**Hand-over note after the customer visit**

The customer fits out kitchens in rented flats and small houses. It wants a black wall chimney cooker hood with a curved glass canopy, to sell with its 600 mm gas hobs. It expects to take 30,000 a year.

**Fit**
- The hood is 600 mm wide, to match the hob. The front burners are centred 420 mm from the wall. The canopy must reach past them, but no more than 550 mm from the wall.
- It hangs at least 650 mm above the hob, in heat, steam and grease.
- Ceilings are 500 to 700 mm above the hood's underside, and the chimney must meet them.
- One fitter hangs it, often on a wall drilled slightly out of level. The total is 16 kg at most.
- A cook may lean on the canopy's front edge with 100 N.

**Air**
- Three speeds, with at least 300 m³/h on the top one with no duct connected, and no more than 65 dB(A) sound power.
- It takes a 150 mm round duct. No cold air may blow back when it is off.
- Kitchens without a duct use a pair of the customer's round twist-on carbon filters, up to 176 mm across and 40 mm deep. These are changed with the hood on the wall.

**Use**
- The grease filter comes out monthly with one hand, for a pull of 15 N at most. It must lie in a 400 x 340 mm sink bowl.
- There is light over the hob.

**Supply**
- 220 to 240 V, 50 Hz, from a 13 A wall socket hidden by the chimney. It draws 120 W at most with everything on. EN 60335-2-31 applies.

**Cost**
- Works cost of £60 at most.

**Our means**
- We have injection moulding, welding, presses with blanking, drawing and progressive tools, press brakes, paint and powder lines, tube bending and final assembly. Regular suppliers cover castings, extrusions, glass, motors, electronics, springs, plating, turned parts, rubber and foam.

The designer's answer:

**What the kitchen and the fitter ask for**

1. **Loads.** I allow 14 kg, or 137 N, centred about 180 mm from the wall, plus 100 N at 479 mm. The moment is 137 × 0.18 + 100 × 0.479 = 73 N m. The hood leans on its heel, 276 mm below its upper fixing, so that fixing is pulled from the wall with 73 / 0.276 = 264 N. The hanging plate pries on its top edge, so its screws take 264 × 50 / 24 = 550 N.

2. **Air.** I aim for 350 m³/h, or 0.097 m³/s, to leave something over the 300 asked. The noise limit calls for a large, slow wheel.

**Getting the air through a narrow chimney**

3. **Wheel.** I choose a forward-curved wheel, 140 mm across its blades and 126 mm wide, with an inlet at each end. At about 1,400 rpm its tips move at π × 0.14 × 1,400 / 60 = 10.3 m/s. With one inlet, all the air would enter a 116 mm eye at 9.2 m/s. Two eyes, less the motor and hub that block their middles, bring this to about 6.4 m/s.

4. **Motor inside the wheel.** The 78 mm motor sits almost wholly within the blades. Outside the scroll it would take the place of one carbon filter. As laid out, a 40 mm filter on its 87 mm seat ends 127 mm from the centre, and the box wall is at 143 mm.

5. **Guards.** Each inlet has a grille with slots under 8 mm wide. Its outer face is 21 mm from the wheel. The bell mouths stop 4 mm from the wheel.

6. **Outlet.** The scroll ends in a round neck, and a foam gasket seals it to the top plate. Two half-round flaps lie on a 138 mm hole with a 10 mm bar across it. They open to 82 degrees, short of upright, so their weight shuts them. A single flap would stand about twice as high in the duct. The seat is the tightest place in the outlet, at 0.097 / 0.0136 = 7.1 m/s.

7. **No duct.** The carbon filters turn onto lugs on both sides of the scroll. They reach them through the grease filter's opening, past two 58 mm gaps in its rear ledge. The air leaves by slots in the upper chimney.

**Hanging it single-handed**

8. **Hooks.** Four screws through the back would have the fitter holding the hood at head height while driving them. Instead a 2 mm plate with two hooks goes up first. Its slots let each end move 5 mm up or down. The hood goes up without glass, chimneys or filter, at 7 to 8 kg. Two lower screws then stop it lifting.

9. **Body hung from the blower box.** The body reaches well forward of the box. A 1 mm cross member therefore rises through the body's top and is screwed inside the box's front. If the screws in the box's feet carry nothing, the hand's load reaches it as 100 × 475 / 233 = 204 N, and body and glass add about 55 N. Its wings lie under the top, so the load bears on steel and not on the tacks. Air from the front of the filter passes between them.

10. **Chimney.** Two 0.6 mm channels slide one in the other, with the top edge 455 to 725 mm above the underside. The upper one's slots reach down to 105 mm below its top edge. The lower one therefore ends at 395 mm, which leaves them clear under a ceiling at 500 mm. If it ended at 455 mm, it would cover part of them under any ceiling below 560 mm. A wall bracket holds the upper one at its height.

**A thin body under curved glass**

11. **Canopy.** The 5 mm toughened glass is 600 x 485 mm, bent to a 600 mm radius and notched round the chimney. It lies on sponge strips. Nylon shoulder washers keep it off its four M4 screws.

12. **Two-piece body.** A folded 0.8 mm pan carries filter, lamps and keys. A 1 mm arched top carries the glass. One drawn shell would need a large draw die, and further work for the lips and ledges round the filter. The pan and top are spot welded, then coated.

13. **Steel.** Stainless would cost more, and the customer wants black. Seen parts, and the cross member tacked into the body, are DC01 with black powder coat. The other steel sheet parts are galvanised, which needs no coating.

**Grease, fingers and keys**

14. **Filter.** One filter of 325 x 255 x 9 mm, with 7 mm tabs, fits the sink bowl. The tabs slide into slots at the right and a sprung bolt holds the left. The spring is 22 mm long free and 16 mm fitted, at about 0.88 N/mm. The pull is 5.3 N at rest, 9.5 N when the bolt is free at 4.8 mm, and 11 N at the 6.5 mm stop.

15. **Keys.** I buy a bank of five mechanical push switches: light, three interlocked speeds and stop. Only one motor tap can be switched on at a time. A touch control would need a power supply and relays, which add cost.

16. **Power.** The motor takes 100 W and two LED lamps 3 W. Two 20 W halogen lamps would make 140 W, over the limit.

**How the pieces are made at 30,000 a year**

- Pan, cross member, box sheets and chimneys: blanked and pierced from coil, then folded (the cross member stays flat). They need one thickness each and reliefs beside the bends.
- Body top: blanked, then arched and flanged in one die.
- Hanging plate, brackets and aluminium filter frame: progressive dies.
- Scrolls, wheel, outlet and flaps: moulded in flame-retardant PP, with even walls and draft. The wheel needs two slides for the waists between its rings.
- Switch box: flame-retardant glass-filled PA6. Junction box: flame-retardant ABS. Latch: PA6 case and acetal slider. Keys: plated ABS. Switch board: etched FR4. Latch spring: coiled stainless wire.
- Gasket, strips and pads: die-cut foam.
- Bought: glass, mesh, motor, capacitor, switch bank, lamps, connectors, cord and plug, gland, studs and fasteners.

**Order of assembly**

1. Press the clinch nuts into the top and tack in the cross member. Weld the studs, weld the top into the pan, and coat the body.
2. Build the switch unit with its loom and fit it behind the fascia. Snap in the connectors and fit the lamps.
3. Fit motor and wheel in the scroll, close it and add its brackets.
4. Hang the blower from the back-and-top plate. Fit flaps, outlet, terminals and junction box.
5. Screw the box's wrapper to the body, lower in the back plate with its blower, screw it fast and plug in.
6. Crimp mesh and latch into the filter frame.
7. On site: hanging plate, hood, lower screws, plug, chimneys, glass, filter.

**Check against the brief**

- Width 600 mm: met.
- Reach past 420 mm, under 550 mm: met, 489 mm from the wall.
- 650 mm above the hob: for the fitting instructions, measured from the canopy's tips, 30 mm below the body. Heat, steam and grease: to be tested; the temperatures of plastics and foam over a lit hob have to be measured.
- Ceilings 500 to 700 mm above the underside: met, with the top edge at 455 to 725 mm. Without a duct, the slots are uncovered once the top edge stands at 395 + 105 = 500 mm, so the whole range is met there too. That counts from the body's underside; from the canopy's tips, the lower chimney would have to end at 365 mm.
- 16 kg: met, at about 14 kg (chimneys 2.9, glass 2.8, box sheets 2.2, body 1.9, motor 1.4, the rest about 2.4).
- One fitter, levelling: met, 5 mm up or down at each end, if the lower wall holes are marked with the hood hung level. Drilled beforehand, they allow only 2 mm. There is only 1 mm up at the right if the socket plate sits close above the hanging plate; it must sit 4 mm higher for the full 5 mm.
- 100 N on the canopy: to be tested. The hooks' arms are lightly stressed, but hanging plate, glass, screws and welds need a loaded sample.
- 300 m³/h: to be tested; 350 is my aim, and the losses have yet to be set against the wheel's pressure.
- 65 dB(A): to be tested; noise is not worked out.
- Three speeds and light: met.
- 150 mm duct: met, with a 149.5 mm spigot.
- No blow-back: to be tested; the flaps close by weight alone.
- Carbon filters 176 x 40 mm: to be tested. I estimate only a millimetre or two in all at the tightest places.
- Filter pull 15 N: met, 11 N at the stop, which leaves 4 N for friction. Sink bowl: met, 338 x 255 mm over tabs and bolt.
- Supply: met; the socket fits behind the chimney. 120 W: not shown. I estimate 103 W at 230 V and about 112 W at 240 V, before the motor's tolerance, so its order must cap it at 117 W at 240 V.
- EN 60335-2-31: to be tested.
- £60: not costed. Coated mild steel, galvanised hidden parts and the mechanical switch bank serve it.

**Trade-offs I accept**

- The wheel's 4 mm gap may shrink to about 3.3 mm as the mounts settle and the plastic creeps. Moulding scatter comes on top.
- The hung blower may have natural frequencies near 23 Hz, which is its running speed. First samples must be run for hum; if they do hum, the brackets' or bushes' stiffness must change.
- No balancing step is planned for the wheel. This stays open: imbalance must be measured on samples, and clips added if it shakes the blower.
- The chimney's slots total about 8,300 mm², half the duct's area, so recirculated flow will be lower. At 300 m³/h the air would leave them at 0.083 / 0.0083 = 10 m/s. I have yet to ask the customer whether the 300 applies here; if so, the slots must grow.
- The blower comes out only with the hood off the wall.
- With a 900 mm worktop and a 2.4 m ceiling, the chimney closes the gap only if the body's underside is 775 mm or more above the hob.

design.py (build123d, millimetres) builds the pieces and their assembly, and ends with product, the parts list, where each made piece names the folder of its shop programs. Its other words: bodies: what moves as one, the first standing still; joins: how the copies of a body hold; joints: a tree, each at 0 in the pose drawn; after: joints that move first; holds_by: the pair that keeps a setting, or hand, or load; lifts_off: kept on by its weight, or free to be pulled out; stops: copies that meet at the end of a range; springs: their two ends; cables: drawn only; order: each copy with the way it comes from, and how far; show: about six seconds of the product at work; stands: false if it is held, hung or bolted down; mounted: what a wall, door or bench holds; comes_out: pulls right out; yearly: how many are made in a year; spec: the ratings, loads, sizes and flows of such a product. Part 1 of 2:

FILE: design.py
"""Wall chimney cooker hood with a curved glass canopy. The body's underside is z = 0 and its rear face y = 0."""
from math import asin, cos, degrees, radians, sin, sqrt, tan

from build123d import *


WALL = 4  # wall behind the body, room for screw heads and chimney flanges
SHEET, TOP_T, SKIN, STRAP, HANGER_T, FOIL = 0.8, 1, 0.6, 1.5, 2, 0.5  # gauges
PILOT, CLEAR, BOSS_PILOT = 2.6, 4.2, 2.8  # holes for ST3.5 screws
CLINCH_HOLE, WALL_HOLE, GROMMET_HOLE = 5.4, 5.5, 14  # for M4 clinch nuts, wall screws and grommets
RELIEF, DRAFT = 1.5, 1  # beside bends, and on moulded walls

# Body and canopy
BODY_W, BODY_D, CROWN = 422, 400, 48
GLASS_W, GLASS_D, GLASS_T, GLASS_R, GLASS_CORNER = 600, 485, 5, 600, 45
STRIP_W, STRIP_L, STRIP_T, GLASS_GAP = 20, 375, 3, 2  # sponge squeezed by a third
ARCH_R = GLASS_R - GLASS_GAP
LIFT = ARCH_R - CROWN - sqrt(GLASS_R**2 - (GLASS_W / 2) ** 2)  # the canopy's tips below the body
GLASS_SCREW_X, GLASS_SCREW_PITCH, GLASS_WASHER = 180, 290, 1.5
NOTCH_GAP, NOTCH_R = 4, 10  # the glass round the chimney
THROAT_W, THROAT_D, TOP_FLANGE, TOP_BEND = 250, 218, 14, 2  # air opening and flanges of the body top
LAMP_X, LAMP_Y, LAMP_D, LENS_D, LAMP_PROUD = 102, -355, 54, 38, 1.5
LAMP_HOLE, LAMP_H = 46, 20

# Chimneys
CHIMNEY_W, CHIMNEY_D, CHIMNEY_TOP, LOWER_TOP = 304, 245, 455, 395  # the lower one leaves the vents clear under a ceiling at 500
RETURN, NOTCH_H, SLEEVE_GAP, UPPER_FOOT, CHIMNEY_TRAVEL = 10, 30, 1.5, 60, 270
UPPER_W, UPPER_FRONT = CHIMNEY_W - 2 * (SKIN + SLEEVE_GAP), WALL - CHIMNEY_D + SKIN + 1
VENTS, VENT_PITCH, VENT_L, VENT_W, VENT_DROP = 12, 11, 70, 5, 70
PAD_L, PAD_H, PAD_T = 160, 25, 2  # sponge against rattle

# Blower box and wall fixing
BOX_W, BOX_D, BOX_TOP, BOX_FLANGE, FLANGE_HOLE, FLANGE_SETBACK = 288, 234, 300, 16, 10, 24
FOOT_X, FOOT_YS, FOOT_L, EAR_W = 134, (-78, -165), 110, 22
REAR_SCREW_XS, REAR_SCREW_Z, SIDE_SCREW_ZS, LID_SCREW_X, LID_SCREW_Y = (-100, 0, 100), 20, (100, 240), 110, -190
HOOK_X, HOOK_Y, HOOK_Z, HOOK_W, HOOK_H, HOOK_RISE, HANGER_HOLE_X, HANGER_HOLE_Z = 120, -8, 294, 10, 14, 10, 106, 326
LEVEL_SLOT, LOCK_HOLE, WALL_WASHER = (15, 7), 9, 2  # room to level the hood
CROSS_W, CROSS_LOW, CROSS_Y, CROSS_SCREW_XS, CROSS_SCREW_Z = 380, 13, SHEET - BOX_D, (-125, 0, 125), 60
CROSS_TAB, PASSAGE_W, PANEL_X, PANEL_W, PANEL_LOW = 276, 230, 46, 44, 19
THROAT_Y = CROSS_Y + THROAT_D / 2
PAD_D, LOCK_X, LOCK_Z, HEEL_X, HEEL_Z = 18, 108, 60, 124, 24  # embossed pads: for the lower wall screws, and where the body leans on the wall

# Grease filter and latch
FILTER_W, FILTER_D, FILTER_Y, FRAME_FACE = 325, 255, -183, 12
FILTER_H, FILTER_GAP, LEDGE_GAP, FRAME_LIP, LIP_H, TAB_W, TAB_L, TAB_Y, FILTER_SWING = 9, 0.7, 0.8, 6, 4, 60, 7, 70, 30
CARBON_X, CARBON_WAY = 97, 58  # gaps in the rear ledge, for carbon filters to 176 x 40
LATCH_L, LATCH_W, GRIP_X, GRIP_L, GRIP_W = 54, 80, 15.5, 20, 40  # from the filter's left edge
CASE_W, CASE_WALL, SLIDER_L, SLIDER_W, BOLT_W, BOLT_OUT, LATCH_TRAVEL = 46, 1.5, 38, 42, 20, 5.5, 6.5
RIB_PROUD, RIB_LIP, RIB_X = 4, 1, GRIP_X + GRIP_L - LATCH_TRAVEL - CASE_WALL - 0.3  # the slider's finger rib
SPRING_D, SPRING_WIRE, SPRING_FREE, SPRING_SEAT = 5.5, 0.6, 22, 5
SLIDER_X, CASE_END = 2 * FOIL + CASE_WALL, LATCH_L - 2 * FOIL
SPRING_X = SLIDER_X + SLIDER_L - SPRING_SEAT
SPRING_L = CASE_END - CASE_WALL - SPRING_X

# Blower: its pieces lie about the motor's axis z, with y upward
FAN_Y, FAN_Z = -128, 161
WHEEL_R, BLADE_R, WHEEL_HALF, BLADES, RING, RING_LAND, DISC = 70, 58, 63, 36, 3, 2, 2.5
SCROLL_R, SCROLL_STEP, SCROLL_HALF, SCROLL_WALL = 77, 11, 70, 2.5
TONGUE_ANGLE, TONGUE_R, DIFFUSER_ANGLE, MOUTH_U, NECK_L, FUNNEL = 60, 6, 33, -34, 10, (36, 41)
WHEEL_GAP, COLLAR_R, GRILLE_Z, SEAT_Z, GRILLE_RIBS, GRILLE_T = 4, 66, 84, 87, 48, 1.6  # slots under 8 wide, 20 from the blades
GUSSETS = [*range(135, 200, 30), *range(315, 420, 20)]  # degrees round the motor's side wall; none below, where the fitter's hand passes
CUP_R, BAYONET_R, LUG_R, LUG_W, LUG_GAP = 20, 10, 15, 12, 2  # takes a twist-on carbon filter, to 176 across, with a floor of 2
BOSS_D, BOSS_H, BOSS_V, BOSS_PITCH, EAR_H = 8, 13, 108, 64, 3
MOTOR_D, MOTOR_FRONT, MOTOR_PCD, BUSH, SHAFT_D, SHAFT_FLAT, HUB = 78, 10, 54, 2.5, 8, 3, (-14, 4)
MOTOR_BACK, LEAD_R, BUSH_HOLE, SPACER_D, SPACER_L = SCROLL_HALF - BUSH, 28, 10, 6, 7
GATE_LAND = 1.5  # round end of the hub's bore, where the gate is drilled out
SCROLL_SIDE, LIP_Z = SCROLL_HALF + SCROLL_WALL, WHEEL_HALF + WHEEL_GAP
BELL_R = SCROLL_SIDE - LIP_Z
UNDER_RIBS = [(0, 0), (COLLAR_R + 2, 0), (COLLAR_R + 2, SCROLL_HALF + 1), (BLADE_R + BELL_R - 1, SCROLL_HALF + 1), (BLADE_R + 1.5, LIP_Z + 1.5), (BLADE_R + 1.2, LIP_Z),
              (BLADE_R - 1, LIP_Z), (MOTOR_D / 2 + 1, SCROLL_SIDE), (0, SCROLL_SIDE)]  # the grille's ribs rise from the bell mouth's lip to the hub ring
BRACKET_X = SCROLL_SIDE + BOSS_H

# Outlet
OUTLET_U, OUTLET_HOLE, OUTLET_FLANGE, GASKET_W, GASKET_T = 45, 138, (166, 160, 2.5), 156, 10
MOUTH_V = BOX_TOP - SHEET - 0.65 * GASKET_T - FAN_Z  # the scroll's mouth squeezes the gasket by 29 to 35%
OUTLET_Y, OUTLET_SCREW_PITCH, BLOWER_SCREW_PITCH = FAN_Y + OUTLET_U, (132, 132), (188, 110)
SPIGOT_D, SPIGOT_WALL, SPIGOT_TOP = 149.5, 2, 32  # takes a standard 150 mm duct
FLAP_R, FLAP_ROD, FLAP_AXIS, FLAP_PIN, FLAP_OPEN = 71, 3, 2.5, 78, 82

# Keys and electrics
KEYS, KEY_PITCH, KEY_W, KEY_H, KEY_Z = 5, 13.6, 13.2, 8, 16.5
KEY_L, KEY_PROUD, KEY_TRAVEL, STEM, SOCKET, BARB, BARB_L = 10, 4, 3, 3.3, 8.5, 0.25, 1.3
KEY_X = [(i - (KEYS - 1) / 2) * KEY_PITCH for i in range(KEYS)]  # light, three speeds and stop, centred on the fascia
FASCIA = -BODY_D + SHEET
HOUSING_W, HOUSING_REAR_W, HOUSING_H, HOUSING_D, HOUSING_Z, PLASTIC = 104, 80, 28, 66, 16, 2  # switch box
STUD_X, STUD_Z, STUD_L, STUD_FLANGE = 61, 22, 8, 0.8
LOOM_Z, LOOM_D, GRIP_HOLE, WIRE_D = 19, 7.6, 12.7, 1.8  # where the wires leave the switch box
BOARD_W, BOARD_D, BOARD_T, BOARD_TOP, BOARD_GAP = 72, 63.6, 1.6, 10.5, 0.2
BANK_Y, BANK_D, BANK_W, BANK_LUG_X, BANK_LUG = 11.5, 22, 70, 45, 6  # from the board's front edge
HOUSING_STEP = BOARD_GAP + BANK_Y + BANK_LUG + PLASTIC
PADS = {"lamp L1": (KEY_X[0], 38), "lamp L2": (KEY_X[0], 44), "low": (KEY_X[1], 44), "mid": (KEY_X[2], 44), "high": (KEY_X[3], 44),
        "lamp N1": (-27, 55), "lamp N2": (-13, 55), "motor N": (1, 55), "N": (15, 55), "L": (28, 55)}  # wire pads
JUNCTION_X, JUNCTION_Y, JUNCTION = 50, -200, (140, 50, 34)
GLAND_X, EARTH_X, BLOCK_X, CAPACITOR_X, GROMMET_X = -2, 0, 28, 68, 104
MOTOR_PLUG_X, SUPPLY_PLUG_X, PORT_Z, BOND_X, WIRE_Z = PANEL_X - 8, PANEL_X + 10, 30, 146, 21  # connectors and earth stud on the cross member
POLE_PITCH, PLUG_L = 4.2, 10  # crimp connectors
MOTOR_POLES, SUPPLY_POLES, LAMP_POLES = (3, 2), (2, 2), (3, 1)  # columns and rows: no plug fits another's place
TAG_T, LOCK_T, NUT_H = 0.8, 0.5, 3.2  # what goes on an earth stud
PLUG_X, PLUG_Z = 92, 394  # room for an 86 mm socket plate above the hanging plate


def arch(x):
    """Height of the body's top at x."""
    return CROWN - ARCH_R + sqrt(ARCH_R**2 - x**2)


def on_arch(x, y, lift=0):
    return Pos(0, y, CROWN - ARCH_R) * Rot(0, degrees(asin(x / ARCH_R)), 0) * Pos(0, 0, ARCH_R + lift)


def seat(point, way):
    """Where a screw's head bears, and the way that it faces."""
    return Plane(origin=point, z_dir=way).location


def spiral(angle, out=0):
    """A point on the scroll's four-arc spiral, or out beyond it."""
    quarter = min(int(angle // 90), 3)
    centre = Vector(*[(-1, 1), (-1, -1), (1, -1), (1, 1)][quarter]) * SCROLL_STEP / 2
    return centre + Vector(SCROLL_R + quarter * SCROLL_STEP + out, 0).rotate(Axis.Z, angle)


SIDES = (-1, 1)
FLIP = Rot(180, 0, 0)
ON_BASE = (Align.CENTER, Align.CENTER, Align.MIN)
FROM_LEFT = (Align.MIN, Align.CENTER, Align.MIN)
FAN = Plane.YZ.location * Pos(FAN_Y, FAN_Z)
FILTER = Pos(0, FILTER_Y)
LATCH = Pos(-FILTER_W / 2, FILTER_Y)
OUTLET = Pos(0, OUTLET_Y, BOX_TOP)
BOARD = Pos(0, FASCIA + BOARD_GAP, BOARD_TOP)

# Screw seats
GLASS_SEATS = [on_arch(s * GLASS_SCREW_X, (k * GLASS_SCREW_PITCH - BODY_D) / 2) for s in SIDES for k in SIDES]
FOOT_SEATS = [on_arch(s * FOOT_X, y, -TOP_T) * FLIP for s in SIDES for y in FOOT_YS]
REAR_SEATS = [seat((x, SHEET, REAR_SCREW_Z), (0, 1, 0)) for x in REAR_SCREW_XS]
SIDE_SCREWS = [*[(-FLANGE_HOLE, z) for z in SIDE_SCREW_ZS], (LID_SCREW_Y, BOX_TOP - FLANGE_HOLE)]
BOX_SEATS = [seat((s * (BOX_W / 2 + SHEET), y, z), (s, 0, 0)) for s in SIDES for y, z in SIDE_SCREWS]
BOX_SEATS += [seat((s * LID_SCREW_X, -BOX_D - SHEET, BOX_TOP - FLANGE_HOLE), (0, -1, 0)) for s in SIDES]
CROSS_SEATS = [seat((x, -BOX_D, CROSS_SCREW_Z), (0, -1, 0)) for x in CROSS_SCREW_XS]
LOWER_SEATS = [seat((s * CHIMNEY_W / 2, -FLANGE_HOLE, UPPER_FOOT - EAR_W / 2), (s, 0, 0)) for s in SIDES]
UPPER_SEATS = [seat((s * UPPER_W / 2, -FLANGE_HOLE, CHIMNEY_TOP - NOTCH_H / 2), (s, 0, 0)) for s in SIDES]
HANGER_SEATS = [seat((s * HANGER_HOLE_X, WALL - HANGER_T, HANGER_HOLE_Z), (0, -1, 0)) for s in SIDES]
TOP_SEATS = [seat((s * HANGER_HOLE_X, WALL - STRAP, CHIMNEY_TOP - NOTCH_H / 2), (0, -1, 0)) for s in SIDES]
LOCK_SEATS, HEEL_SEATS = ([seat((s * x, WALL - SHEET, z), (0, -1, 0)) for s in SIDES] for x, z in ((LOCK_X, LOCK_Z), (HEEL_X, HEEL_Z)))
WALL_SEATS = HANGER_SEATS + LOCK_SEATS + TOP_SEATS
OUTLET_SEATS = [OUTLET * Pos(0, 0, OUTLET_FLANGE[2]) * at for at in GridLocations(*OUTLET_SCREW_PITCH, 2, 2)]
BLOWER_SEATS = [OUTLET * at for at in GridLocations(*BLOWER_SCREW_PITCH, 2, 2)]
BRACKETS = [OUTLET * Rot(0, 0, turn) * Pos(BRACKET_X, 0, -SHEET) for turn in (0, 180)]
BRACKET_SEATS = [seat((STRAP, s * BOSS_PITCH / 2, FAN_Z + BOSS_V - BOX_TOP + SHEET), (1, 0, 0)) for s in SIDES]
EARS = [(spiral(a, SCROLL_WALL + 4.5), a) for a in (100, 165, 235, 315)] + [(spiral(360, SCROLL_WALL + 4.5) + (0, 95), 0)]
MOTOR_SEATS = [Rot(0, 0, 90 + 120 * i) * Pos(MOTOR_PCD / 2, 0) for i in range(3)]
JUNCTION_EARS = [(s * (JUNCTION[0] / 2 + 6), 0) for s in SIDES]
STUD_SEATS = [seat((s * STUD_X, FASCIA, STUD_Z), (0, 1, 0)) for s in SIDES]
GRIP_SEAT = seat((0, FASCIA + HOUSING_D, LOOM_Z), (0, 1, 0))
BANK_SEATS = [seat((s * BANK_LUG_X, FASCIA + HOUSING_STEP, KEY_Z), (0, 1, 0)) for s in SIDES]
MOTOR_PORT, SUPPLY_PORT = (Pos(x, CROSS_Y, PORT_Z) * Rot(-90, 0, 0) for x in (MOTOR_PLUG_X, SUPPLY_PLUG_X))
LAMP_PORTS = [Pos(s * LAMP_X, LAMP_Y, LAMP_H - PLUG_L) for s in SIDES]
BOND_SEAT = Pos(BOND_X, CROSS_Y, WIRE_Z) * Rot(90, 0, 0)


def on_lid(x, y=0, z=0):
    """A place on the top plate, under the junction box."""
    return Pos(x, JUNCTION_Y + y, BOX_TOP + z)


TAB_SEATS = [on_lid(BLOCK_X, 0, 2), on_lid(CAPACITOR_X, -12, 2)]
JUNCTION_SEATS = [on_lid(JUNCTION_X + x, y, PLASTIC) for x, y in JUNCTION_EARS]
EARTH_SEAT = on_lid(EARTH_X)
BOND_Z = TAG_T + LOCK_T + NUT_H  # the cord's earth has the first nut to itself
EARTH_TAGS = [EARTH_SEAT * Rot(0, 0, 180), EARTH_SEAT * Pos(0, 0, BOND_Z), EARTH_SEAT * Pos(0, 0, BOND_Z + TAG_T) * Rot(0, 0, -30),
              BOND_SEAT * Pos(0, 0, STUD_FLANGE) * Rot(0, 0, -120), BOND_SEAT * Pos(0, 0, STUD_FLANGE + TAG_T) * Rot(0, 0, -95)]
EARTH_LOCKS = [EARTH_TAGS[i] * Pos(0, 0, TAG_T) for i in (0, 2, 4)]


def folded(plane, points, t, width):
    """A strip of sheet along a mid-line, bent at an inside radius of t, half its width to each side of the plane."""
    line = [Vector(p) for p in points]
    with BuildPart() as strip:
        with BuildSketch(plane):
            with BuildLine():
                start = line[0]
                for before, corner, after in zip(line, line[1:], line[2:]):
                    into, out = (corner - before).normalized(), (after - corner).normalized()
                    setback = 1.5 * t * tan(radians(into.get_angle(out)) / 2)
                    Line(start, corner - into * setback)
                    start = corner + out * setback
                    TangentArc(corner - into * setback, start, tangent=into)
                Line(start, line[-1])
            trace(line_width=t)
        extrude(amount=width / 2, both=True)
    return strip.part


def mirrored(points):
    """Both halves of a symmetric section."""
    return points + [(-u, v) for u, v in reversed(points)]


def barrel(radius, y0, y1):
    """A cylinder about the axis of the arch."""
    with BuildPart() as drum:
        with BuildSketch(Plane.XZ.offset(-y0)):
            with Locations((0, CROWN - ARCH_R)):
                Circle(radius)
        extrude(amount=y0 - y1)
    return drum.part


def pierce(seats, d):
    with Locations(*seats):
        Cylinder(d / 2, 8, mode=Mode.SUBTRACT)


def housing(poles, more):
    """Width and height of a connector's nose, and so much more."""
    return [n * POLE_PITCH + more for n in poles]


def turned(*profile):
    """A solid of revolution about z from (radius, z) corners."""
    with BuildPart() as body:
        with BuildSketch(Plane.XZ):
            Polygon(*profile, align=None)
        revolve(axis=Axis.Z)
    return body.part


# Sheet metal

def make_body_pan():
    t, half = SHEET, BODY_W / 2
    side_h = on_arch(half, 0, -TOP_T).position.Z
    gap_w, gap_d = FILTER_W + 2 * FILTER_GAP, FILTER_D + 2 * FILTER_GAP
    lip_l, ledge_l = gap_d - 30, gap_w - 30
    with BuildPart() as pan:
        middle = Plane.YZ.shift_origin((0, -BODY_D / 2, 0))
        add(folded(middle, mirrored([((BODY_D - t) / 2, CROWN), ((BODY_D - t) / 2, t / 2)]), t, BODY_W - 4 * t))
        with Locations((0, -t / 2, 2 * t), (0, -BODY_D + t / 2, 2 * t)):  # fascia and rear wall cover the sides' ends
            Box(BODY_W, t, CROWN, align=ON_BASE)
        add(barrel(ARCH_R, 1, -BODY_D - 1), mode=Mode.INTERSECT)
        add(folded(Plane.XZ.offset(BODY_D / 2), mirrored([(half - t / 2, side_h), (half - t / 2, t / 2)]), t, BODY_D - 2 * (t + TOP_T + 0.2)))
        fillet(pan.edges().filter_by(Axis.X).filter_by_position(Axis.Z, side_h - 0.01, side_h + 0.01), TOP_BEND)  # clears the top's flanges
        with Locations(FILTER):
            Box(gap_w, gap_d, 4, mode=Mode.SUBTRACT)
            Box(gap_w + 6 * t, lip_l + 2 * RELIEF, 4, mode=Mode.SUBTRACT)
            Box(ledge_l + 2 * RELIEF, gap_d + 6 * t, 4, mode=Mode.SUBTRACT)
        u, v, stop = (gap_w + t) / 2, (gap_d + t) / 2, FILTER_H + LEDGE_GAP + t / 2
        for turn, lip_h in ((0, FILTER_H), (180, LIP_H)):
            with Locations(FILTER * Rot(0, 0, turn)):  # lips carry the filter and ledges stop it
                add(folded(Plane.XZ, [(u + 5, t / 2), (u, t / 2), (u, lip_h)], t, lip_l))
                add(folded(Plane.YZ, [(v + 5, t / 2), (v, t / 2), (v, stop), (v - 6, stop)], t, ledge_l))
        with Locations(*[(u, FILTER_Y + s * TAB_Y, LIP_H) for s in SIDES]):  # open slots for the filter's tabs
            Box(4, TAB_W + 2 * FILTER_GAP, FILTER_H, align=ON_BASE, mode=Mode.SUBTRACT)
        with Locations(*[(s * CARBON_X, FILTER_Y + v, LIP_H) for s in SIDES]):  # the carbon filters pass here
            Box(CARBON_WAY, 16, FILTER_H, align=ON_BASE, mode=Mode.SUBTRACT)
        pierce([Pos(s * LAMP_X, LAMP_Y) for s in SIDES], LAMP_HOLE)
        with Locations((0, -BODY_D, KEY_Z)):
            Box(KEYS * KEY_PITCH + 0.4, 4, KEY_H + 0.8, mode=Mode.SUBTRACT)
        pierce(REAR_SEATS, PILOT)
    return pan.part


def arched(out, depth, half_w):
    """The room under the body top and between its flanges, widened by out."""
    start = Plane(on_arch(-half_w, -BODY_D / 2, out - TOP_T) * Rot(0, 90, 0))
    with BuildPart() as vault:
        with BuildSketch(start) as section:
            Rectangle(depth, BODY_D - 2 * (SHEET + TOP_T - out), align=(Align.MIN, Align.CENTER))
            fillet(section.vertices().group_by(Axis.X)[0], TOP_BEND + out)
        revolve(axis=Axis((0, 0, CROWN - ARCH_R), (0, 1, 0)), revolution_arc=2 * degrees(asin(half_w / ARCH_R)))
    return vault.part


def throat(tab=CROSS_TAB):
    """The air opening. A slot along its front edge locates the cross member."""
    with BuildSketch() as opening:
        with Locations((0, THROAT_Y)):
            Rectangle(THROAT_W, THROAT_D)
        fillet(opening.vertices().group_by(Axis.Y)[-1], 12)
        with Locations((0, CROSS_Y)):
            Rectangle(tab + 0.4, TOP_T + 0.4, align=(Align.CENTER, Align.MIN))
    return opening.sketch


def make_body_top():
    # Its flanges drop inside the fascia and the rear wall, and its ends lie on the sides
    with BuildPart() as top:
        add(arched(TOP_T, TOP_FLANGE, BODY_W / 2))
        add(arched(0, TOP_FLANGE, BODY_W / 2 + 1), mode=Mode.SUBTRACT)
        split(bisect_by=Plane.XY.offset(2 * SHEET + 0.4))
        extrude(throat(), amount=CROWN + 1, mode=Mode.SUBTRACT)
        pierce(GLASS_SEATS, CLINCH_HOLE)
        pierce(FOOT_SEATS, CLEAR)
    return top.part

def make_cross_member():
    # It rises through the body top and hangs the body from the blower box's front. Air from the front of the filter passes between its wings
    roof = barrel(ARCH_R - TOP_T, 0, -BODY_D)
    with BuildPart() as passage:
        with Locations((0, CROSS_Y, 0)):
            Box(PASSAGE_W, 10, CROWN, align=ON_BASE)
        with Locations((PANEL_X, CROSS_Y, PANEL_LOW)):  # a panel holds the connectors under the scroll, out of the carbon filter's way
            Box(PANEL_W, 10, CROWN, align=ON_BASE, mode=Mode.SUBTRACT)
        add(roof, mode=Mode.INTERSECT)
        fillet(passage.edges().filter_by(Axis.Y), 8)
    with BuildPart() as member:
        with Locations((0, CROSS_Y, CROSS_LOW)):
            Box(CROSS_W, TOP_T, CROWN, align=(Align.CENTER, Align.MIN, Align.MIN))
        add(roof, mode=Mode.INTERSECT)
        with BuildSketch(Plane.XZ.offset(-CROSS_Y)):
            with Locations((0, CROSS_SCREW_Z + 10)):
                RectangleRounded(CROSS_TAB, CROWN, 5, align=(Align.CENTER, Align.MAX))
        extrude(amount=-TOP_T)
        add(passage, mode=Mode.SUBTRACT)
        fillet(member.edges().filter_by(Axis.Y).group_by(Axis.Z)[0].sort_by(Axis.X)[1:3], 4)
        pierce(CROSS_SEATS, PILOT)
        for port, poles in ((MOTOR_PORT, MOTOR_POLES), (SUPPLY_PORT, SUPPLY_POLES)):
            with Locations(port):
                Box(*housing(poles, 2.2), 4, mode=Mode.SUBTRACT)
    return member.part


def make_wrapper():
    # Front and sides of the blower box
    t, u = SHEET, (BOX_W - SHEET) / 2
    low, high, foot_y = arch(BOX_W / 2 - 2 * t), BOX_TOP - 2 * t - 0.2, sum(FOOT_YS) / 2
    foot = on_arch(FOOT_X, 0, t / 2)
    slope = FOOT_X / sqrt(ARCH_R**2 - FOOT_X**2)
    sole = [(x, foot.position.Z - (x - foot.position.X) * slope) for x in (u, FOOT_X - 8)]
    with BuildPart() as wrapper:
        add(folded(Plane.XY.offset((low + high) / 2), mirrored([(u, -t - 0.2), (u, -BOX_D + t / 2)]), t, high - low))
        add(barrel(ARCH_R, -BOX_D / 2, -BOX_D - 1), mode=Mode.SUBTRACT)
        with Locations((0, foot_y, low)):
            Box(BOX_W + 2, FOOT_L + 2 * RELIEF, 7, mode=Mode.SUBTRACT)
        with Locations(Pos(0, foot_y), Pos(0, foot_y) * Rot(0, 0, 180)):
            add(folded(Plane.XZ, [(u, low + 10), *sole], t, FOOT_L))
        pierce(FOOT_SEATS + BOX_SEATS, PILOT)
        pierce(CROSS_SEATS, CLEAR)
    return wrapper.part


def make_back_plate(pads=True):
    # Back and top of the blower box
    t, u, ear = SHEET, (BOX_W + SHEET) / 2, CHIMNEY_W / 2 - SKIN - SHEET / 2
    top, hem, front = BOX_TOP - t / 2, BOX_TOP - BOX_FLANGE, -BOX_D - t / 2
    with BuildPart() as plate:
        add(folded(Plane.YZ, [(t / 2, 10), (t / 2, top), (front, top), (front, hem)], t, BOX_W - 2 * t))
        add(folded(Plane.XY.offset((UPPER_FOOT + BOX_TOP) / 2), mirrored([(u, -BOX_FLANGE), (u, t / 2)]), t, BOX_TOP - UPPER_FOOT - 2 * FLANGE_SETBACK))
        add(folded(Plane.XZ.offset(BOX_D / 2), mirrored([(u, hem), (u, top)]), t, BOX_D - 2 * FLANGE_SETBACK))
        add(folded(Plane.XY.offset(UPPER_FOOT - EAR_W / 2), mirrored([(ear, -FLANGE_HOLE - 8), (ear, t / 2)]), t, EAR_W))  # ears for the chimneys
        with BuildSketch(OUTLET):  # the bar and the rim are the flaps' seat
            Circle(OUTLET_HOLE / 2)
            Rectangle(OUTLET_HOLE, 10, mode=Mode.SUBTRACT)
        extrude(amount=-t, mode=Mode.SUBTRACT)
        with Locations(*[Pos(s * HOOK_X, 0, HOOK_Z) * FLIP for s in SIDES]):  # these slots carry the weight
            Box(HANGER_T + 3, 4, HOOK_H + HOOK_RISE + 3, align=ON_BASE, mode=Mode.SUBTRACT)
        with Locations(*[(s * HOOK_X, HOOK_Y, BOX_TOP) for s in SIDES]):  # and these the pull away from the wall
            Box(HANGER_T + 3, HOOK_W + 3, 4, align=(Align.CENTER, Align.MAX, Align.CENTER), mode=Mode.SUBTRACT)
        pierce(REAR_SEATS + BOX_SEATS + BLOWER_SEATS, CLEAR)
        pierce(LOWER_SEATS + OUTLET_SEATS + TAB_SEATS + JUNCTION_SEATS, PILOT)
        pierce([EARTH_SEAT], 4.2)
        pierce([on_lid(GROMMET_X)], GROMMET_HOLE)
        if pads:
            h, r = WALL - t, PAD_D / 2
            with Locations(*[at * FLIP * Pos(0, 0, -h) for at in LOCK_SEATS + HEEL_SEATS]):
                with Locations((0, 0, t)):
                    Cone(r + h, r, h, align=ON_BASE)
                Cone(r + h, r, h, align=ON_BASE, mode=Mode.SUBTRACT)
            pierce(LOCK_SEATS, LOCK_HOLE)
    return plate.part


def make_hanging_plate():
    # Two hooks pass through the back plate and rise through its top
    t, foot, top, front, tip = HANGER_T, HOOK_Z - HOOK_H, HANGER_HOLE_Z + 24, HOOK_Y - HOOK_W, HOOK_Z + HOOK_RISE
    with BuildPart() as plate:
        add(folded(Plane.XY.offset((foot + HOOK_Z) / 2), mirrored([(HOOK_X, front), (HOOK_X, WALL - t / 2)]), t, HOOK_H))
        with Locations((0, WALL - t / 2, foot)):
            Box(2 * HOOK_X - 3 * t, t, top - foot, align=ON_BASE)
        with BuildSketch(*[Plane.YZ.offset(s * HOOK_X) for s in SIDES]):
            Polygon((front, HOOK_Z), (HOOK_Y, HOOK_Z), (HOOK_Y, BOX_TOP + 1), (HOOK_Y - 2, tip), (front, tip), align=None)
        extrude(amount=t / 2, both=True)
        fillet(plate.edges().filter_by(Axis.Y).group_by(Axis.Z)[-1], 4)
        with BuildSketch(Plane.XZ):  # each end is set up or down, then clamped
            with Locations(*[(s * HANGER_HOLE_X, HANGER_HOLE_Z) for s in SIDES]):
                SlotOverall(*LEVEL_SLOT, rotation=90)
        extrude(amount=-WALL, mode=Mode.SUBTRACT)
    return plate.part


def sleeve(width, rear, front, foot, top):
    """A chimney's channel."""
    t, u = SKIN, (width - SKIN) / 2
    section = mirrored([(u - RETURN, rear - t / 2), (u, rear - t / 2), (u, front + t / 2)])
    return folded(Plane.XY.offset((foot + top) / 2), section, t, top - foot)


def make_lower_chimney():
    with BuildPart() as chimney:
        add(sleeve(CHIMNEY_W, WALL, WALL - CHIMNEY_D, arch(CHIMNEY_W / 2 - 2 * SKIN), LOWER_TOP))
        add(barrel(ARCH_R, -CHIMNEY_D / 2, -CHIMNEY_D), mode=Mode.SUBTRACT)
        pierce(LOWER_SEATS, CLEAR)
    return chimney.part


def make_upper_chimney():
    # Pushed right down inside the lower one
    with BuildPart() as chimney:
        add(sleeve(UPPER_W, WALL - 2 * SKIN, UPPER_FRONT, UPPER_FOOT, CHIMNEY_TOP))
        with Locations((0, WALL - 2 * SKIN, CHIMNEY_TOP)):  # its return flanges stop short of the top, where the wall bracket lies
            Box(UPPER_W + 2, 6 * SKIN, 2 * NOTCH_H, mode=Mode.SUBTRACT)
        with BuildSketch(Plane.YZ):
            with Locations((WALL - CHIMNEY_D / 2, CHIMNEY_TOP - VENT_DROP)):
                with GridLocations(VENT_PITCH, 0, VENTS, 1):
                    SlotOverall(VENT_L, VENT_W, rotation=90)
        extrude(amount=UPPER_W, both=True, mode=Mode.SUBTRACT)
        pierce(UPPER_SEATS, CLEAR)
    return chimney.part


def make_chimney_bracket():
    # Screwed to the wall at the height wanted, it carries the upper chimney
    t, u, z = STRAP, (UPPER_W - STRAP) / 2 - SKIN, CHIMNEY_TOP - NOTCH_H / 2
    with BuildPart() as bracket:
        add(folded(Plane.XY.offset(z), mirrored([(u, -FLANGE_HOLE - 8), (u, WALL - t / 2)]), t, EAR_W))
        with BuildSketch(Plane.XZ):
            with Locations(*[(s * HANGER_HOLE_X, z) for s in SIDES]):
                SlotOverall(16, WALL_HOLE)
        extrude(amount=-WALL, mode=Mode.SUBTRACT)
        pierce(UPPER_SEATS, PILOT)
    return bracket.part


def make_blower_bracket():
    # Hangs the scroll from the top plate
    t = STRAP
    with BuildPart() as bracket:
        add(folded(Plane.XZ, [(t / 2, -37), (t / 2, -t / 2), (19, -t / 2)], t, BLOWER_SCREW_PITCH[1] + 20))
        pierce(BRACKET_SEATS, CLEAR)
        pierce([Pos(BLOWER_SCREW_PITCH[0] / 2 - BRACKET_X, s * BLOWER_SCREW_PITCH[1] / 2) for s in SIDES], PILOT)
    return bracket.part


# Grease filter

def make_filter_frame(crimped=True):
    """Its lips stand upright until mesh and latch are in."""
    t, u, v, top = FOIL, (FILTER_W - FOIL) / 2, (FILTER_D - FOIL) / 2, FILTER_H - FOIL / 2
    upright = top + FRAME_LIP - 1.5 * t * (2 - radians(90))
    left, clasp = -FILTER_W / 2, LATCH_L - FILTER_W / 2 - t / 2

    def rim(at):
        lip = [(at, top), (at - FRAME_LIP, top)] if crimped else [(at, upright)]
        return [(at - 4, t / 2), (at, t / 2), *lip]

    with BuildPart() as frame:
        with BuildSketch():
            Rectangle(FILTER_W - 4 * t, FILTER_D - 4 * t)
            RectangleRounded(FILTER_W - 2 * FRAME_FACE, FILTER_D - 2 * FRAME_FACE, 2, mode=Mode.SUBTRACT)
            with Locations((left + LATCH_L / 2, 0)):
                RectangleRounded(LATCH_L - 4 * t, LATCH_W, 5)
            with Locations((left + GRIP_X + GRIP_L / 2, 0)):
                RectangleRounded(GRIP_L, GRIP_W, 4, mode=Mode.SUBTRACT)
        extrude(amount=t)
        with PolarLocations(0, 2):
            add(folded(Plane.XZ, rim(u), t, FILTER_D - 4 * t))
            add(folded(Plane.YZ, rim(v), t, FILTER_W - 4 * t))
        add(folded(Plane.XZ, rim(clasp), t, 30))  # holds the latch case's inner end
        with Locations((0, 0, FILTER_H - 3 * t)):  # the lips part at the corners
            with GridLocations(FILTER_W, FILTER_D, 2, 2):
                Box(2 * FRAME_LIP + 2, 2 * FRAME_LIP + 2, 10, align=ON_BASE, mode=Mode.SUBTRACT)
        with Locations((left, 0, LIP_H - 0.5)):
            Box(2 * FRAME_LIP + 2, BOLT_W + 2, 15, align=ON_BASE, mode=Mode.SUBTRACT)
        with Locations(*[(0, s * TAB_Y) for s in SIDES]):  # straight tabs lie in the body's slots, and slide out of them
            with Locations((u, 0, LIP_H - 1)):
                Box(2 * FRAME_LIP + 2, TAB_W + 2 * RELIEF, 15, align=ON_BASE, mode=Mode.SUBTRACT)
            add(folded(Plane.XZ, [(u, 2), (u, LIP_H + t / 2), (FILTER_W / 2 + TAB_L, LIP_H + t / 2)], t, TAB_W))
    return frame.part


def make_filter_mesh():
    # Crossed layers of strands, pressed together at the rim; expanded foil
    w, d, h, pitch, layer = FILTER_W - 4 * FOIL, FILTER_D - 4 * FOIL, FILTER_H - 2 * FOIL, 3, 0.6
    open_w, open_d = w - 16, d - 16
    with BuildPart() as mesh:
        with BuildSketch() as rim:
            Rectangle(w, d)
            Rectangle(open_w, open_d, mode=Mode.SUBTRACT)
            with Locations((-w / 2, 0)):
                Rectangle(LATCH_L + 3, CASE_W + 8, align=(Align.MIN, Align.CENTER))
        extrude(amount=h)
        with BuildSketch(Plane.XY, Plane.XY.offset(h - layer)):
            with GridLocations(0, pitch, 1, int(open_d / pitch)):
                Rectangle(w, pitch / 2)
        with BuildSketch(Plane.XY.offset(2 * layer)):
            with GridLocations(pitch, 0, int(open_w / pitch), 1):
                Rectangle(pitch / 2, d)
        extrude(amount=layer)
        with Locations((-w / 2, 0)):
            Box(LATCH_L - 0.5, CASE_W + 0.6, h, align=FROM_LEFT, mode=Mode.SUBTRACT)
    return mesh.part


def make_latch_case():
    # Open below: the slider runs on the frame
    h, w, length = FILTER_H - 2 * FOIL, CASE_WALL, CASE_END - 2 * FOIL
    with BuildPart() as case:
        with BuildSketch():
            with Locations((2 * FOIL + length / 2, 0)):
                RectangleRounded(length, CASE_W, 2)
        extrude(amount=h, taper=DRAFT)
        with BuildSketch():
            with Locations((2 * FOIL + length / 2, 0)):
                RectangleRounded(length - 2 * w + 0.2, SLIDER_W + 0.8, 0.8)
            with Locations(*[(SLIDER_X + SLIDER_L + LATCH_TRAVEL + 0.1, s * (SPRING_D / 2 + 1)) for s in SIDES]):
                Rectangle(10, 1.2, align=(Align.MIN, Align.CENTER), mode=Mode.SUBTRACT)  # spring guides, and the slider's stop
            Rectangle(10, BOLT_W + 1)
        extrude(amount=h - w, taper=DRAFT, mode=Mode.SUBTRACT)
        with Locations((0, 0, h - w)):  # the bolt stands through the roof
            Box(SLIDER_X + w + LATCH_TRAVEL + 0.5, BOLT_W + 0.6, w, align=FROM_LEFT, mode=Mode.SUBTRACT)
    return case.part


def lip_window():
    """The opening above the finger rib's lip, through which the mould forms it."""
    with BuildPart() as window:
        with BuildSketch(Plane.XY.offset(FOIL + 0.1 - LIP_H - RIB_PROUD + 1.2)):
            with Locations((RIB_X + 0.1, 0)):
                Rectangle(RIB_LIP + 1.5, BOLT_W, align=(Align.MAX, Align.CENTER))
        extrude(amount=12, taper=-DRAFT)
    return window.part


def make_latch_slider():
    """z = 0 is the bolt's underside."""
    up, down, w = 2.8, LIP_H - FOIL - 0.1, CASE_WALL
    pocket, pocket_x, bolt_h = RIB_X - GRIP_X, (RIB_X + GRIP_X) / 2, BOLT_OUT + 0.6
    with BuildPart() as slider:
        with BuildSketch():  # ribbed bolt with a lead-in of 45 degrees
            with Locations((-BOLT_OUT, 0)):
                Rectangle(BOLT_OUT + SLIDER_X + w, BOLT_W, align=(Align.MIN, Align.CENTER))
        extrude(amount=bolt_h, taper=DRAFT)
        split(bisect_by=Plane((0, 0, bolt_h), z_dir=(1, 0, -1)))
        with BuildSketch(Plane.XY.offset(bolt_h)):
            with Locations((SLIDER_X, 0)):
                with GridLocations(0, (BOLT_W - w) / 3, 1, 3):
                    Rectangle(10, (BOLT_W - w) / 3 - w, align=(Align.MAX, Align.CENTER))
        extrude(amount=2 - bolt_h, taper=DRAFT, mode=Mode.SUBTRACT)
        with BuildSketch() as plan:
            with Locations((SLIDER_X + SLIDER_L / 2, 0)):
                RectangleRounded(SLIDER_L, SLIDER_W, 1.5)
            with Locations((SPRING_X, 0)):
                Rectangle(10, SPRING_D + 0.6, align=(Align.MIN, Align.CENTER), mode=Mode.SUBTRACT)
        extrude(amount=up)
        extrude(plan.sketch, amount=-down, taper=DRAFT)
        with BuildSketch(Plane.XY.offset(-down)):  # finger pocket
            with Locations((pocket_x, 0)):
                RectangleRounded(pocket, SLIDER_W - 2 * w, 1.5)
        extrude(amount=up + down - w, taper=DRAFT, mode=Mode.SUBTRACT)
        with BuildSketch(Plane.XY.offset(-down)):  # finger rib
            with Locations((RIB_X + w / 2, 0)):
                Rectangle(w, GRIP_W - 10)
        extrude(amount=-RIB_PROUD, taper=DRAFT)
        with Locations((RIB_X - RIB_LIP, 0, -down - RIB_PROUD)):  # its lip lets the finger pull down
            Box(RIB_LIP + w / 2, BOLT_W, 1.2, align=FROM_LEFT)
        add(lip_window(), mode=Mode.SUBTRACT)
        with BuildSketch(Plane.XY.offset(up)):  # cored from above
            with Locations((SLIDER_X + SLIDER_L / 2, 0)):
                RectangleRounded(SLIDER_L - 2 * w, SLIDER_W - 2 * w, 0.5)
            with Locations((pocket_x, 0)):
                Rectangle(pocket + 2 * w, SLIDER_W, mode=Mode.SUBTRACT)
            with Locations((SPRING_X - w, 0)):
                Rectangle(10, SPRING_D + 0.6 + 2 * w, align=(Align.MIN, Align.CENTER), mode=Mode.SUBTRACT)
        extrude(amount=w - up - down, taper=DRAFT, mode=Mode.SUBTRACT)
    return slider.part


# Blower and outlet

def funnel(out):
    """Leads the scroll's square passage into a round neck, as wide as the hole in the top plate."""
    r, v = OUTLET_HOLE / 2 + out, MOUTH_V - NECK_L + out * 0.4
    with BuildPart() as body:
        with BuildSketch() as profile:
            Polygon((0, 200), (r, 200), (r, v), (r + FUNNEL[0], v - FUNNEL[1]), (200, v - FUNNEL[1]), (200, -200), (0, -200), align=None)
            fillet(profile.vertices().sort_by_distance((r, v, 0))[0], 15 - out)
        revolve(axis=Axis.Y)
    return Pos(OUTLET_U, 0) * Rot(0, 90, 0) * body.part


def scroll_body(out, height, mouth, blend=0):
    """The scroll's passage, widened by out."""
    nose, lean = spiral(TONGUE_ANGLE, TONGUE_R), radians(DIFFUSER_ANGLE)
    tip = [nose + Vector(TONGUE_R - out, 0).rotate(Axis.Z, a) for a in (TONGUE_ANGLE - 180, -30, 90 - DIFFUSER_ANGLE)]
    knee = Vector(MOUTH_U - out, tip[2].Y + (tip[2].X - MOUTH_U + out) * tan(lean))
    end = spiral(360, out)
    with BuildPart() as body:
        with BuildSketch():
            with BuildLine():
                for a, b in ((TONGUE_ANGLE, 90), (90, 180), (180, 270), (270, 360)):
                    ThreePointArc(spiral(a, out), spiral((a + b) / 2, out), spiral(b, out))
                Polyline(end, (end.X, mouth), (knee.X, mouth), knee, tip[2])
                ThreePointArc(*tip)
            make_face()
        extrude(amount=height, taper=DRAFT)
        if blend:
            fillet(body.edges().group_by(Axis.Z)[-1], blend)
        add(funnel(out), mode=Mode.INTERSECT)
    return body.part


def hoop(r, t, top):
    """A ring that stands on the side wall's level, r inside."""
    lean = (top - SCROLL_SIDE) * tan(radians(DRAFT))
    return turned((r, SCROLL_SIDE), (r + t, SCROLL_SIDE), (r + t - lean, top), (r + lean, top))


def rib(r0, r1):
    with BuildPart() as bar:
        with BuildSketch(Plane.XY.offset(LIP_Z - 1)):
            with Locations((r0, 0)):
                Rectangle(r1 - r0, GRILLE_T, align=(Align.MIN, Align.CENTER))
        extrude(amount=GRILLE_Z - LIP_Z + 1, taper=0.5)
        with BuildSketch(Plane.XZ):
            Polygon(*UNDER_RIBS, align=None)
        extrude(amount=GRILLE_T, both=True, mode=Mode.SUBTRACT)
    return bar.part


def gusset(reach):
    """Braces the side wall from the collar to the rim."""
    with BuildPart() as web:
        with BuildSketch(Plane.XY.offset(SCROLL_SIDE - 1)):
            with Locations((COLLAR_R + 1, 0)):
                Rectangle(reach - COLLAR_R - 1, GRILLE_T, align=(Align.MIN, Align.CENTER))
        extrude(amount=GRILLE_Z - SCROLL_SIDE + 1, taper=DRAFT)
        split(bisect_by=Plane((reach, 0, SCROLL_SIDE + 2), z_dir=(SCROLL_SIDE + 2 - GRILLE_Z, 0, COLLAR_R - reach)))
    return web.part


def cup(out):
    """The room inside the bayonet's hollow foot and neck, widened by out."""
    r, neck, step = CUP_R - SCROLL_WALL + out, BAYONET_R - SCROLL_WALL + out, SEAT_Z - SCROLL_WALL + out
    return turned((0, SCROLL_SIDE), (r, SCROLL_SIDE), (r - 0.3, step), (neck, step), (neck, step + LUG_GAP + SCROLL_WALL), (0, step + LUG_GAP + SCROLL_WALL))


def lug_windows():
    """The openings under the bayonet's lugs, through which the mould forms them."""
    with BuildPart() as windows:
        with Locations((0, -1, SEAT_Z - SCROLL_WALL - 1)):
            Box(LUG_R, LUG_W - 2, SCROLL_WALL + LUG_GAP + 2.5, align=FROM_LEFT)
        Cylinder(BAYONET_R - 0.1, 200, mode=Mode.SUBTRACT)
        add(Rot(0, 0, 180) * windows.part)
    return windows.part

def bayonet():
    """The carbon filter's keyhole passes two lugs, and an eighth of a turn draws it under their ramps, up to the stops."""
    w, top = LUG_W / 2, LUG_GAP + SCROLL_WALL
    with BuildPart() as lug:
        with BuildSketch(Plane.YZ.shift_origin((0, 0, SEAT_Z)).offset(LUG_R)):
            Polygon((-w, LUG_GAP + 1), (-1, LUG_GAP), (w - 2, LUG_GAP), (w - 2, 0), (w, 0), (w - 0.1, top), (-w, top), align=None)
        extrude(amount=BAYONET_R - 3 - LUG_R)
    with BuildPart() as spigot:
        add(cup(SCROLL_WALL))
        add(lug_windows(), mode=Mode.SUBTRACT)
        with PolarLocations(0, 2):
            add(lug)
        add(cup(0), mode=Mode.SUBTRACT)
    return spigot.part


def grille():
    with BuildPart() as inlet:
        with BuildSketch(Plane.XZ):  # bell mouth, as wide as the wheel's eye
            with Locations((BLADE_R + BELL_R, LIP_Z)):
                Circle(BELL_R)
                Circle(BELL_R - SCROLL_WALL, mode=Mode.SUBTRACT)
                Rectangle(BELL_R + 1, BELL_R + 1, align=(Align.MAX, Align.MIN), mode=Mode.INTERSECT)
        revolve(axis=Axis.Z)
        add(Pos(0, 0, SCROLL_HALF) * make_ring(2 * (BLADE_R + BELL_R), 2 * (COLLAR_R + SCROLL_WALL), SCROLL_WALL))
        add(hoop(COLLAR_R, SCROLL_WALL, SEAT_Z))  # stiffens the wall, and seats the carbon filter
        add(hoop(MOTOR_D / 2 - 2, 2, GRILLE_Z))
        with PolarLocations(0, GRILLE_RIBS, 180 / GRILLE_RIBS):  # deep ribs keep fingers out and carry the motor
            add(rib(MOTOR_D / 2 - 1, COLLAR_R + 1))
    return inlet.part


def scroll_half(inlet, ear_h, ear_hole):
    with BuildPart() as half:
        add(scroll_body(SCROLL_WALL, SCROLL_SIDE, MOUTH_V + 10, 2 * SCROLL_WALL))
        split(bisect_by=Plane.XZ.offset(-MOUTH_V).rotated((0.5, 0, 0)))  # least draft where the gasket seals
        with BuildSketch():
            with Locations(*[Location(at, angle) for at, angle in EARS]):
                Rectangle(6, 2.5 if ear_h > EAR_H else BOSS_D - 1, align=(Align.MAX, Align.CENTER))
        extrude(amount=ear_h, taper=DRAFT)
        with Locations(*[at for at, _ in EARS]):
            Cone(BOSS_D / 2, BOSS_D / 2 - 0.2, ear_h, align=ON_BASE)
            Cylinder(ear_hole / 2, ear_h, align=ON_BASE, mode=Mode.SUBTRACT)
        with Locations(*[(OUTLET_U + s * BOSS_PITCH / 2, BOSS_V, SCROLL_SIDE - 1) for s in SIDES]):
            Cone(BOSS_D / 2, BOSS_D / 2 - 0.2, BOSS_H + 1, align=ON_BASE)
            with Locations((0, 0, 1)):
                Cone(BOSS_PILOT / 2 - 0.1, BOSS_PILOT / 2 + 0.05, BOSS_H, align=ON_BASE, mode=Mode.SUBTRACT)
        add(scroll_body(0, SCROLL_HALF, MOUTH_V + 10, SCROLL_WALL), mode=Mode.SUBTRACT)
        Cylinder(COLLAR_R + SCROLL_WALL, SCROLL_SIDE, align=ON_BASE, mode=Mode.SUBTRACT)
        add(inlet)
    return half.part


def make_motor_scroll():
    with BuildPart() as inlet:
        add(Pos(0, 0, SCROLL_HALF) * make_ring(2 * (CUP_R - 2), MOTOR_D, SCROLL_WALL))  # the motor's seat
        pierce([Pos(0, 0, SCROLL_HALF) * at for at in MOTOR_SEATS], BUSH_HOLE)
        pierce([Pos(0, -LEAD_R, SCROLL_HALF)], 12)
        add(grille())
        add(bayonet())
        with Locations((0, -COLLAR_R, GRILLE_Z)):  # the motor's leads pass under the carbon filter
            Box(14, 10, SEAT_Z - GRILLE_Z, align=ON_BASE, mode=Mode.SUBTRACT)
        with PolarLocations(0, 6):  # webs beside the bushes
            add(rib(CUP_R - 1, MOTOR_D / 2 - 1))
        for angle in GUSSETS:
            add(Rot(0, 0, angle) * gusset(spiral(min(angle, 360)).length - 4))
    return scroll_half(inlet.part, ear_h=11, ear_hole=BOSS_PILOT)


def make_inlet_scroll():
    with BuildPart() as inlet:
        add(grille())
        with PolarLocations(0, GRILLE_RIBS // 4):
            add(rib(CUP_R - 1, MOTOR_D / 2 - 1))
        add(hoop((CUP_R + MOTOR_D / 2) / 2 - 2, 2, GRILLE_Z))
        add(bayonet())
    return mirror(scroll_half(inlet.part, ear_h=EAR_H, ear_hole=CLEAR), Plane.XY)


def blade():
    """Curved forward, and tapered from the disc to both ends."""
    camber = Edge.make_tangent_arc((BLADE_R + 1, 0), (1, 0), (WHEEL_R + 1, 6.5))
    with BuildPart() as vane:
        with BuildSketch():
            SlotArc(camber, 2.3)
        extrude(amount=WHEEL_HALF, both=True, taper=0.5)
        Cylinder(WHEEL_R, 2 * WHEEL_HALF, mode=Mode.INTERSECT)
    return vane.part


def make_impeller():
    vane = blade()
    with BuildPart() as wheel:
        add(turned((0, -DISC / 2), (WHEEL_R, -DISC / 2), (WHEEL_R + RING, -0.8), (WHEEL_R + RING, 0.8), (WHEEL_R, DISC / 2), (0, DISC / 2)))
        with PolarLocations(36, 6):  # balance the two streams
            Cylinder(11, DISC, mode=Mode.SUBTRACT)
        for end in HUB:
            with BuildSketch():
                Circle(SHAFT_D / 2 + 3)
            extrude(amount=end, taper=DRAFT)
        with BuildSketch():  # bore with a flat
            Circle(SHAFT_D / 2 + 0.05)
            with Locations((SHAFT_FLAT + 0.05, 0)):
                Rectangle(4, 10, align=(Align.MIN, Align.CENTER), mode=Mode.SUBTRACT)
        extrude(amount=-HUB[0], both=True, mode=Mode.SUBTRACT)
        r, floor = SHAFT_D / 2 + 0.05, HUB[0] + GATE_LAND
        add(turned((0, HUB[0]), (r, HUB[0]), (r, floor), (0, floor + r * tan(radians(31)))), mode=Mode.SUBTRACT)  # leads the shaft's flat in
        with PolarLocations(0, BLADES):
            add(vane)
        with Locations(Pos(), FLIP):
            add(turned((WHEEL_R, WHEEL_HALF - RING), (WHEEL_R + 0.6, WHEEL_HALF - RING), (WHEEL_R + RING, WHEEL_HALF - RING_LAND), (WHEEL_R + RING, WHEEL_HALF), (WHEEL_R, WHEEL_HALF)))
    return wheel.part


def make_outlet():
    w, d, t = OUTLET_FLANGE
    bar = 2 * (FLAP_AXIS + (SPIGOT_TOP - t - FLAP_ROD / 2) / tan(radians(FLAP_OPEN)))
    with BuildPart() as outlet:
        with BuildSketch():
            RectangleRounded(w, d, 8)
        extrude(amount=t)
        with BuildSketch():
            RectangleRounded(2 * FLAP_PIN + 5, 13, 2)
        extrude(amount=FLAP_ROD + 2.3, taper=DRAFT)
        with BuildSketch():
            Circle(SPIGOT_D / 2)
        extrude(amount=SPIGOT_TOP, taper=DRAFT)
        with BuildSketch():
            Circle(SPIGOT_D / 2 - SPIGOT_WALL)
        extrude(amount=SPIGOT_TOP, taper=DRAFT, mode=Mode.SUBTRACT)
        with Locations((0, 0, SPIGOT_TOP - t)):  # stops the flaps short of upright
            Box(SPIGOT_D - SPIGOT_WALL - 1, bar, t, align=ON_BASE)
        with BuildSketch():  # notches for the flaps' pins
            with GridLocations(0, 2 * FLAP_AXIS, 1, 2):
                Rectangle(2 * FLAP_PIN + 0.8, FLAP_ROD + 0.5)
        extrude(amount=FLAP_ROD + 0.3, taper=DRAFT, mode=Mode.SUBTRACT)
        pierce(GridLocations(*OUTLET_SCREW_PITCH, 2, 2), CLEAR)
    return outlet.part


def make_flap():
    with BuildPart() as flap:
        with BuildSketch():
            with Locations((0, -FLAP_AXIS)):
                Circle(FLAP_R)
            split(bisect_by=Plane.XZ, keep=Keep.BOTTOM)
        extrude(amount=-FLAP_ROD / 2)
        Cylinder(FLAP_ROD / 2, 2 * FLAP_PIN, rotation=(0, 90, 0))
    return flap.part


def make_blower_gasket():
    with BuildPart() as gasket:
        with BuildSketch():
            RectangleRounded(GASKET_W, GASKET_W, 55)
            Circle(OUTLET_HOLE / 2 - 1, mode=Mode.SUBTRACT)
        extrude(amount=GASKET_T)
    return gasket.part


def make_canopy_strip():
    with BuildPart() as strip:
        Box(STRIP_W, STRIP_L, STRIP_T, align=ON_BASE)
        pierce(GridLocations(0, GLASS_SCREW_PITCH, 1, 2), 7)
    return strip.part


def make_chimney_pad():
    with BuildPart() as pad:
        with BuildSketch():
            RectangleRounded(PAD_L, PAD_H, 3)
        extrude(amount=PAD_T)
    return pad.part


# Keys and electrics

def make_key_cap():
    with BuildPart() as cap:
        with BuildSketch():
            RectangleRounded(KEY_W, KEY_H, 0.5)
        extrude(amount=KEY_L, taper=0.5)
        fillet(cap.edges().group_by(Axis.Z)[-1], 0.3)
        with BuildSketch():  # cored round two snap arms and two guide ribs
            Rectangle(KEY_W - 2.4, KEY_H - 2.4)
            Rectangle(STEM + 2.2, 2.4, mode=Mode.SUBTRACT)
            Rectangle(1, KEY_H, mode=Mode.SUBTRACT)
        extrude(amount=SOCKET, taper=DRAFT, mode=Mode.SUBTRACT)
        with BuildSketch(Plane.XZ):  # socket, with barbs for the stem's neck
            Polygon(*mirrored([(STEM / 2, 0), (STEM / 2 - BARB, 0.5), (STEM / 2 - BARB, 1), (STEM / 2, BARB_L), (STEM / 2, SOCKET)]), align=None)
        extrude(amount=STEM / 2, both=True, mode=Mode.SUBTRACT)
    return cap.part


def shell(steps, d, ears, hole):
    """A moulded box of one or more steps (width, height), open at z = 0, with two screw ears."""
    with BuildPart() as box:
        for inset, mode in ((0, Mode.ADD), (PLASTIC, Mode.SUBTRACT)):
            for w, h in steps:
                with BuildPart(mode=mode) as step:
                    with BuildSketch():
                        RectangleRounded(w - 2 * inset, d - 2 * inset, 2 + PLASTIC - inset)
                    extrude(amount=h - inset, taper=DRAFT)
                    fillet(step.edges().group_by(Axis.Z)[-1], PLASTIC + 0.6 - inset)
            if not inset:
                with BuildSketch():
                    with Locations((0, ears[0][1])):
                        SlotCenterToCenter(ears[1][0] - ears[0][0], 11)
                extrude(amount=PLASTIC)
        pierce(ears, hole)
    return box.part


def make_switch_box():
    # The fascia closes its mouth. The bank is screwed to its step, and wide holes in its ears let the keys be centred in their window
    with BuildPart() as box:
        add(shell([(HOUSING_W, HOUSING_STEP), (HOUSING_REAR_W, HOUSING_D)], HOUSING_H, [(s * STUD_X, STUD_Z - HOUSING_Z) for s in SIDES], 5.5))
        with BuildSketch(Plane.XY.offset(HOUSING_D - PLASTIC)):  # rails steady the board's rear edge
            with Locations((0, BOARD_TOP - BOARD_T / 2 - HOUSING_Z)):
                with GridLocations(HOUSING_REAR_W - 9.6, BOARD_T + 2.4, 2, 2):
                    Rectangle(6.4, 2)
        extrude(amount=-8, taper=DRAFT)
        pierce([(s * BANK_LUG_X, KEY_Z - HOUSING_Z, HOUSING_STEP) for s in SIDES], 3.2)
        pierce([(0, LOOM_Z - HOUSING_Z, HOUSING_D)], GRIP_HOLE)
    return box.part


def make_junction_box():
    # Covers the mains terminals and the capacitor
    with BuildPart() as box:
        add(shell([JUNCTION[::2]], JUNCTION[1], JUNCTION_EARS, CLEAR))
        pierce([(GLAND_X - JUNCTION_X, 0, JUNCTION[2])], 12.3)
    return box.part


def make_switch_board():
    with BuildPart() as board:
        Box(BOARD_W, BOARD_D, BOARD_T, align=(Align.CENTER, Align.MIN, Align.MIN))
        pierce(PADS.values(), 1.55)
    return board.part
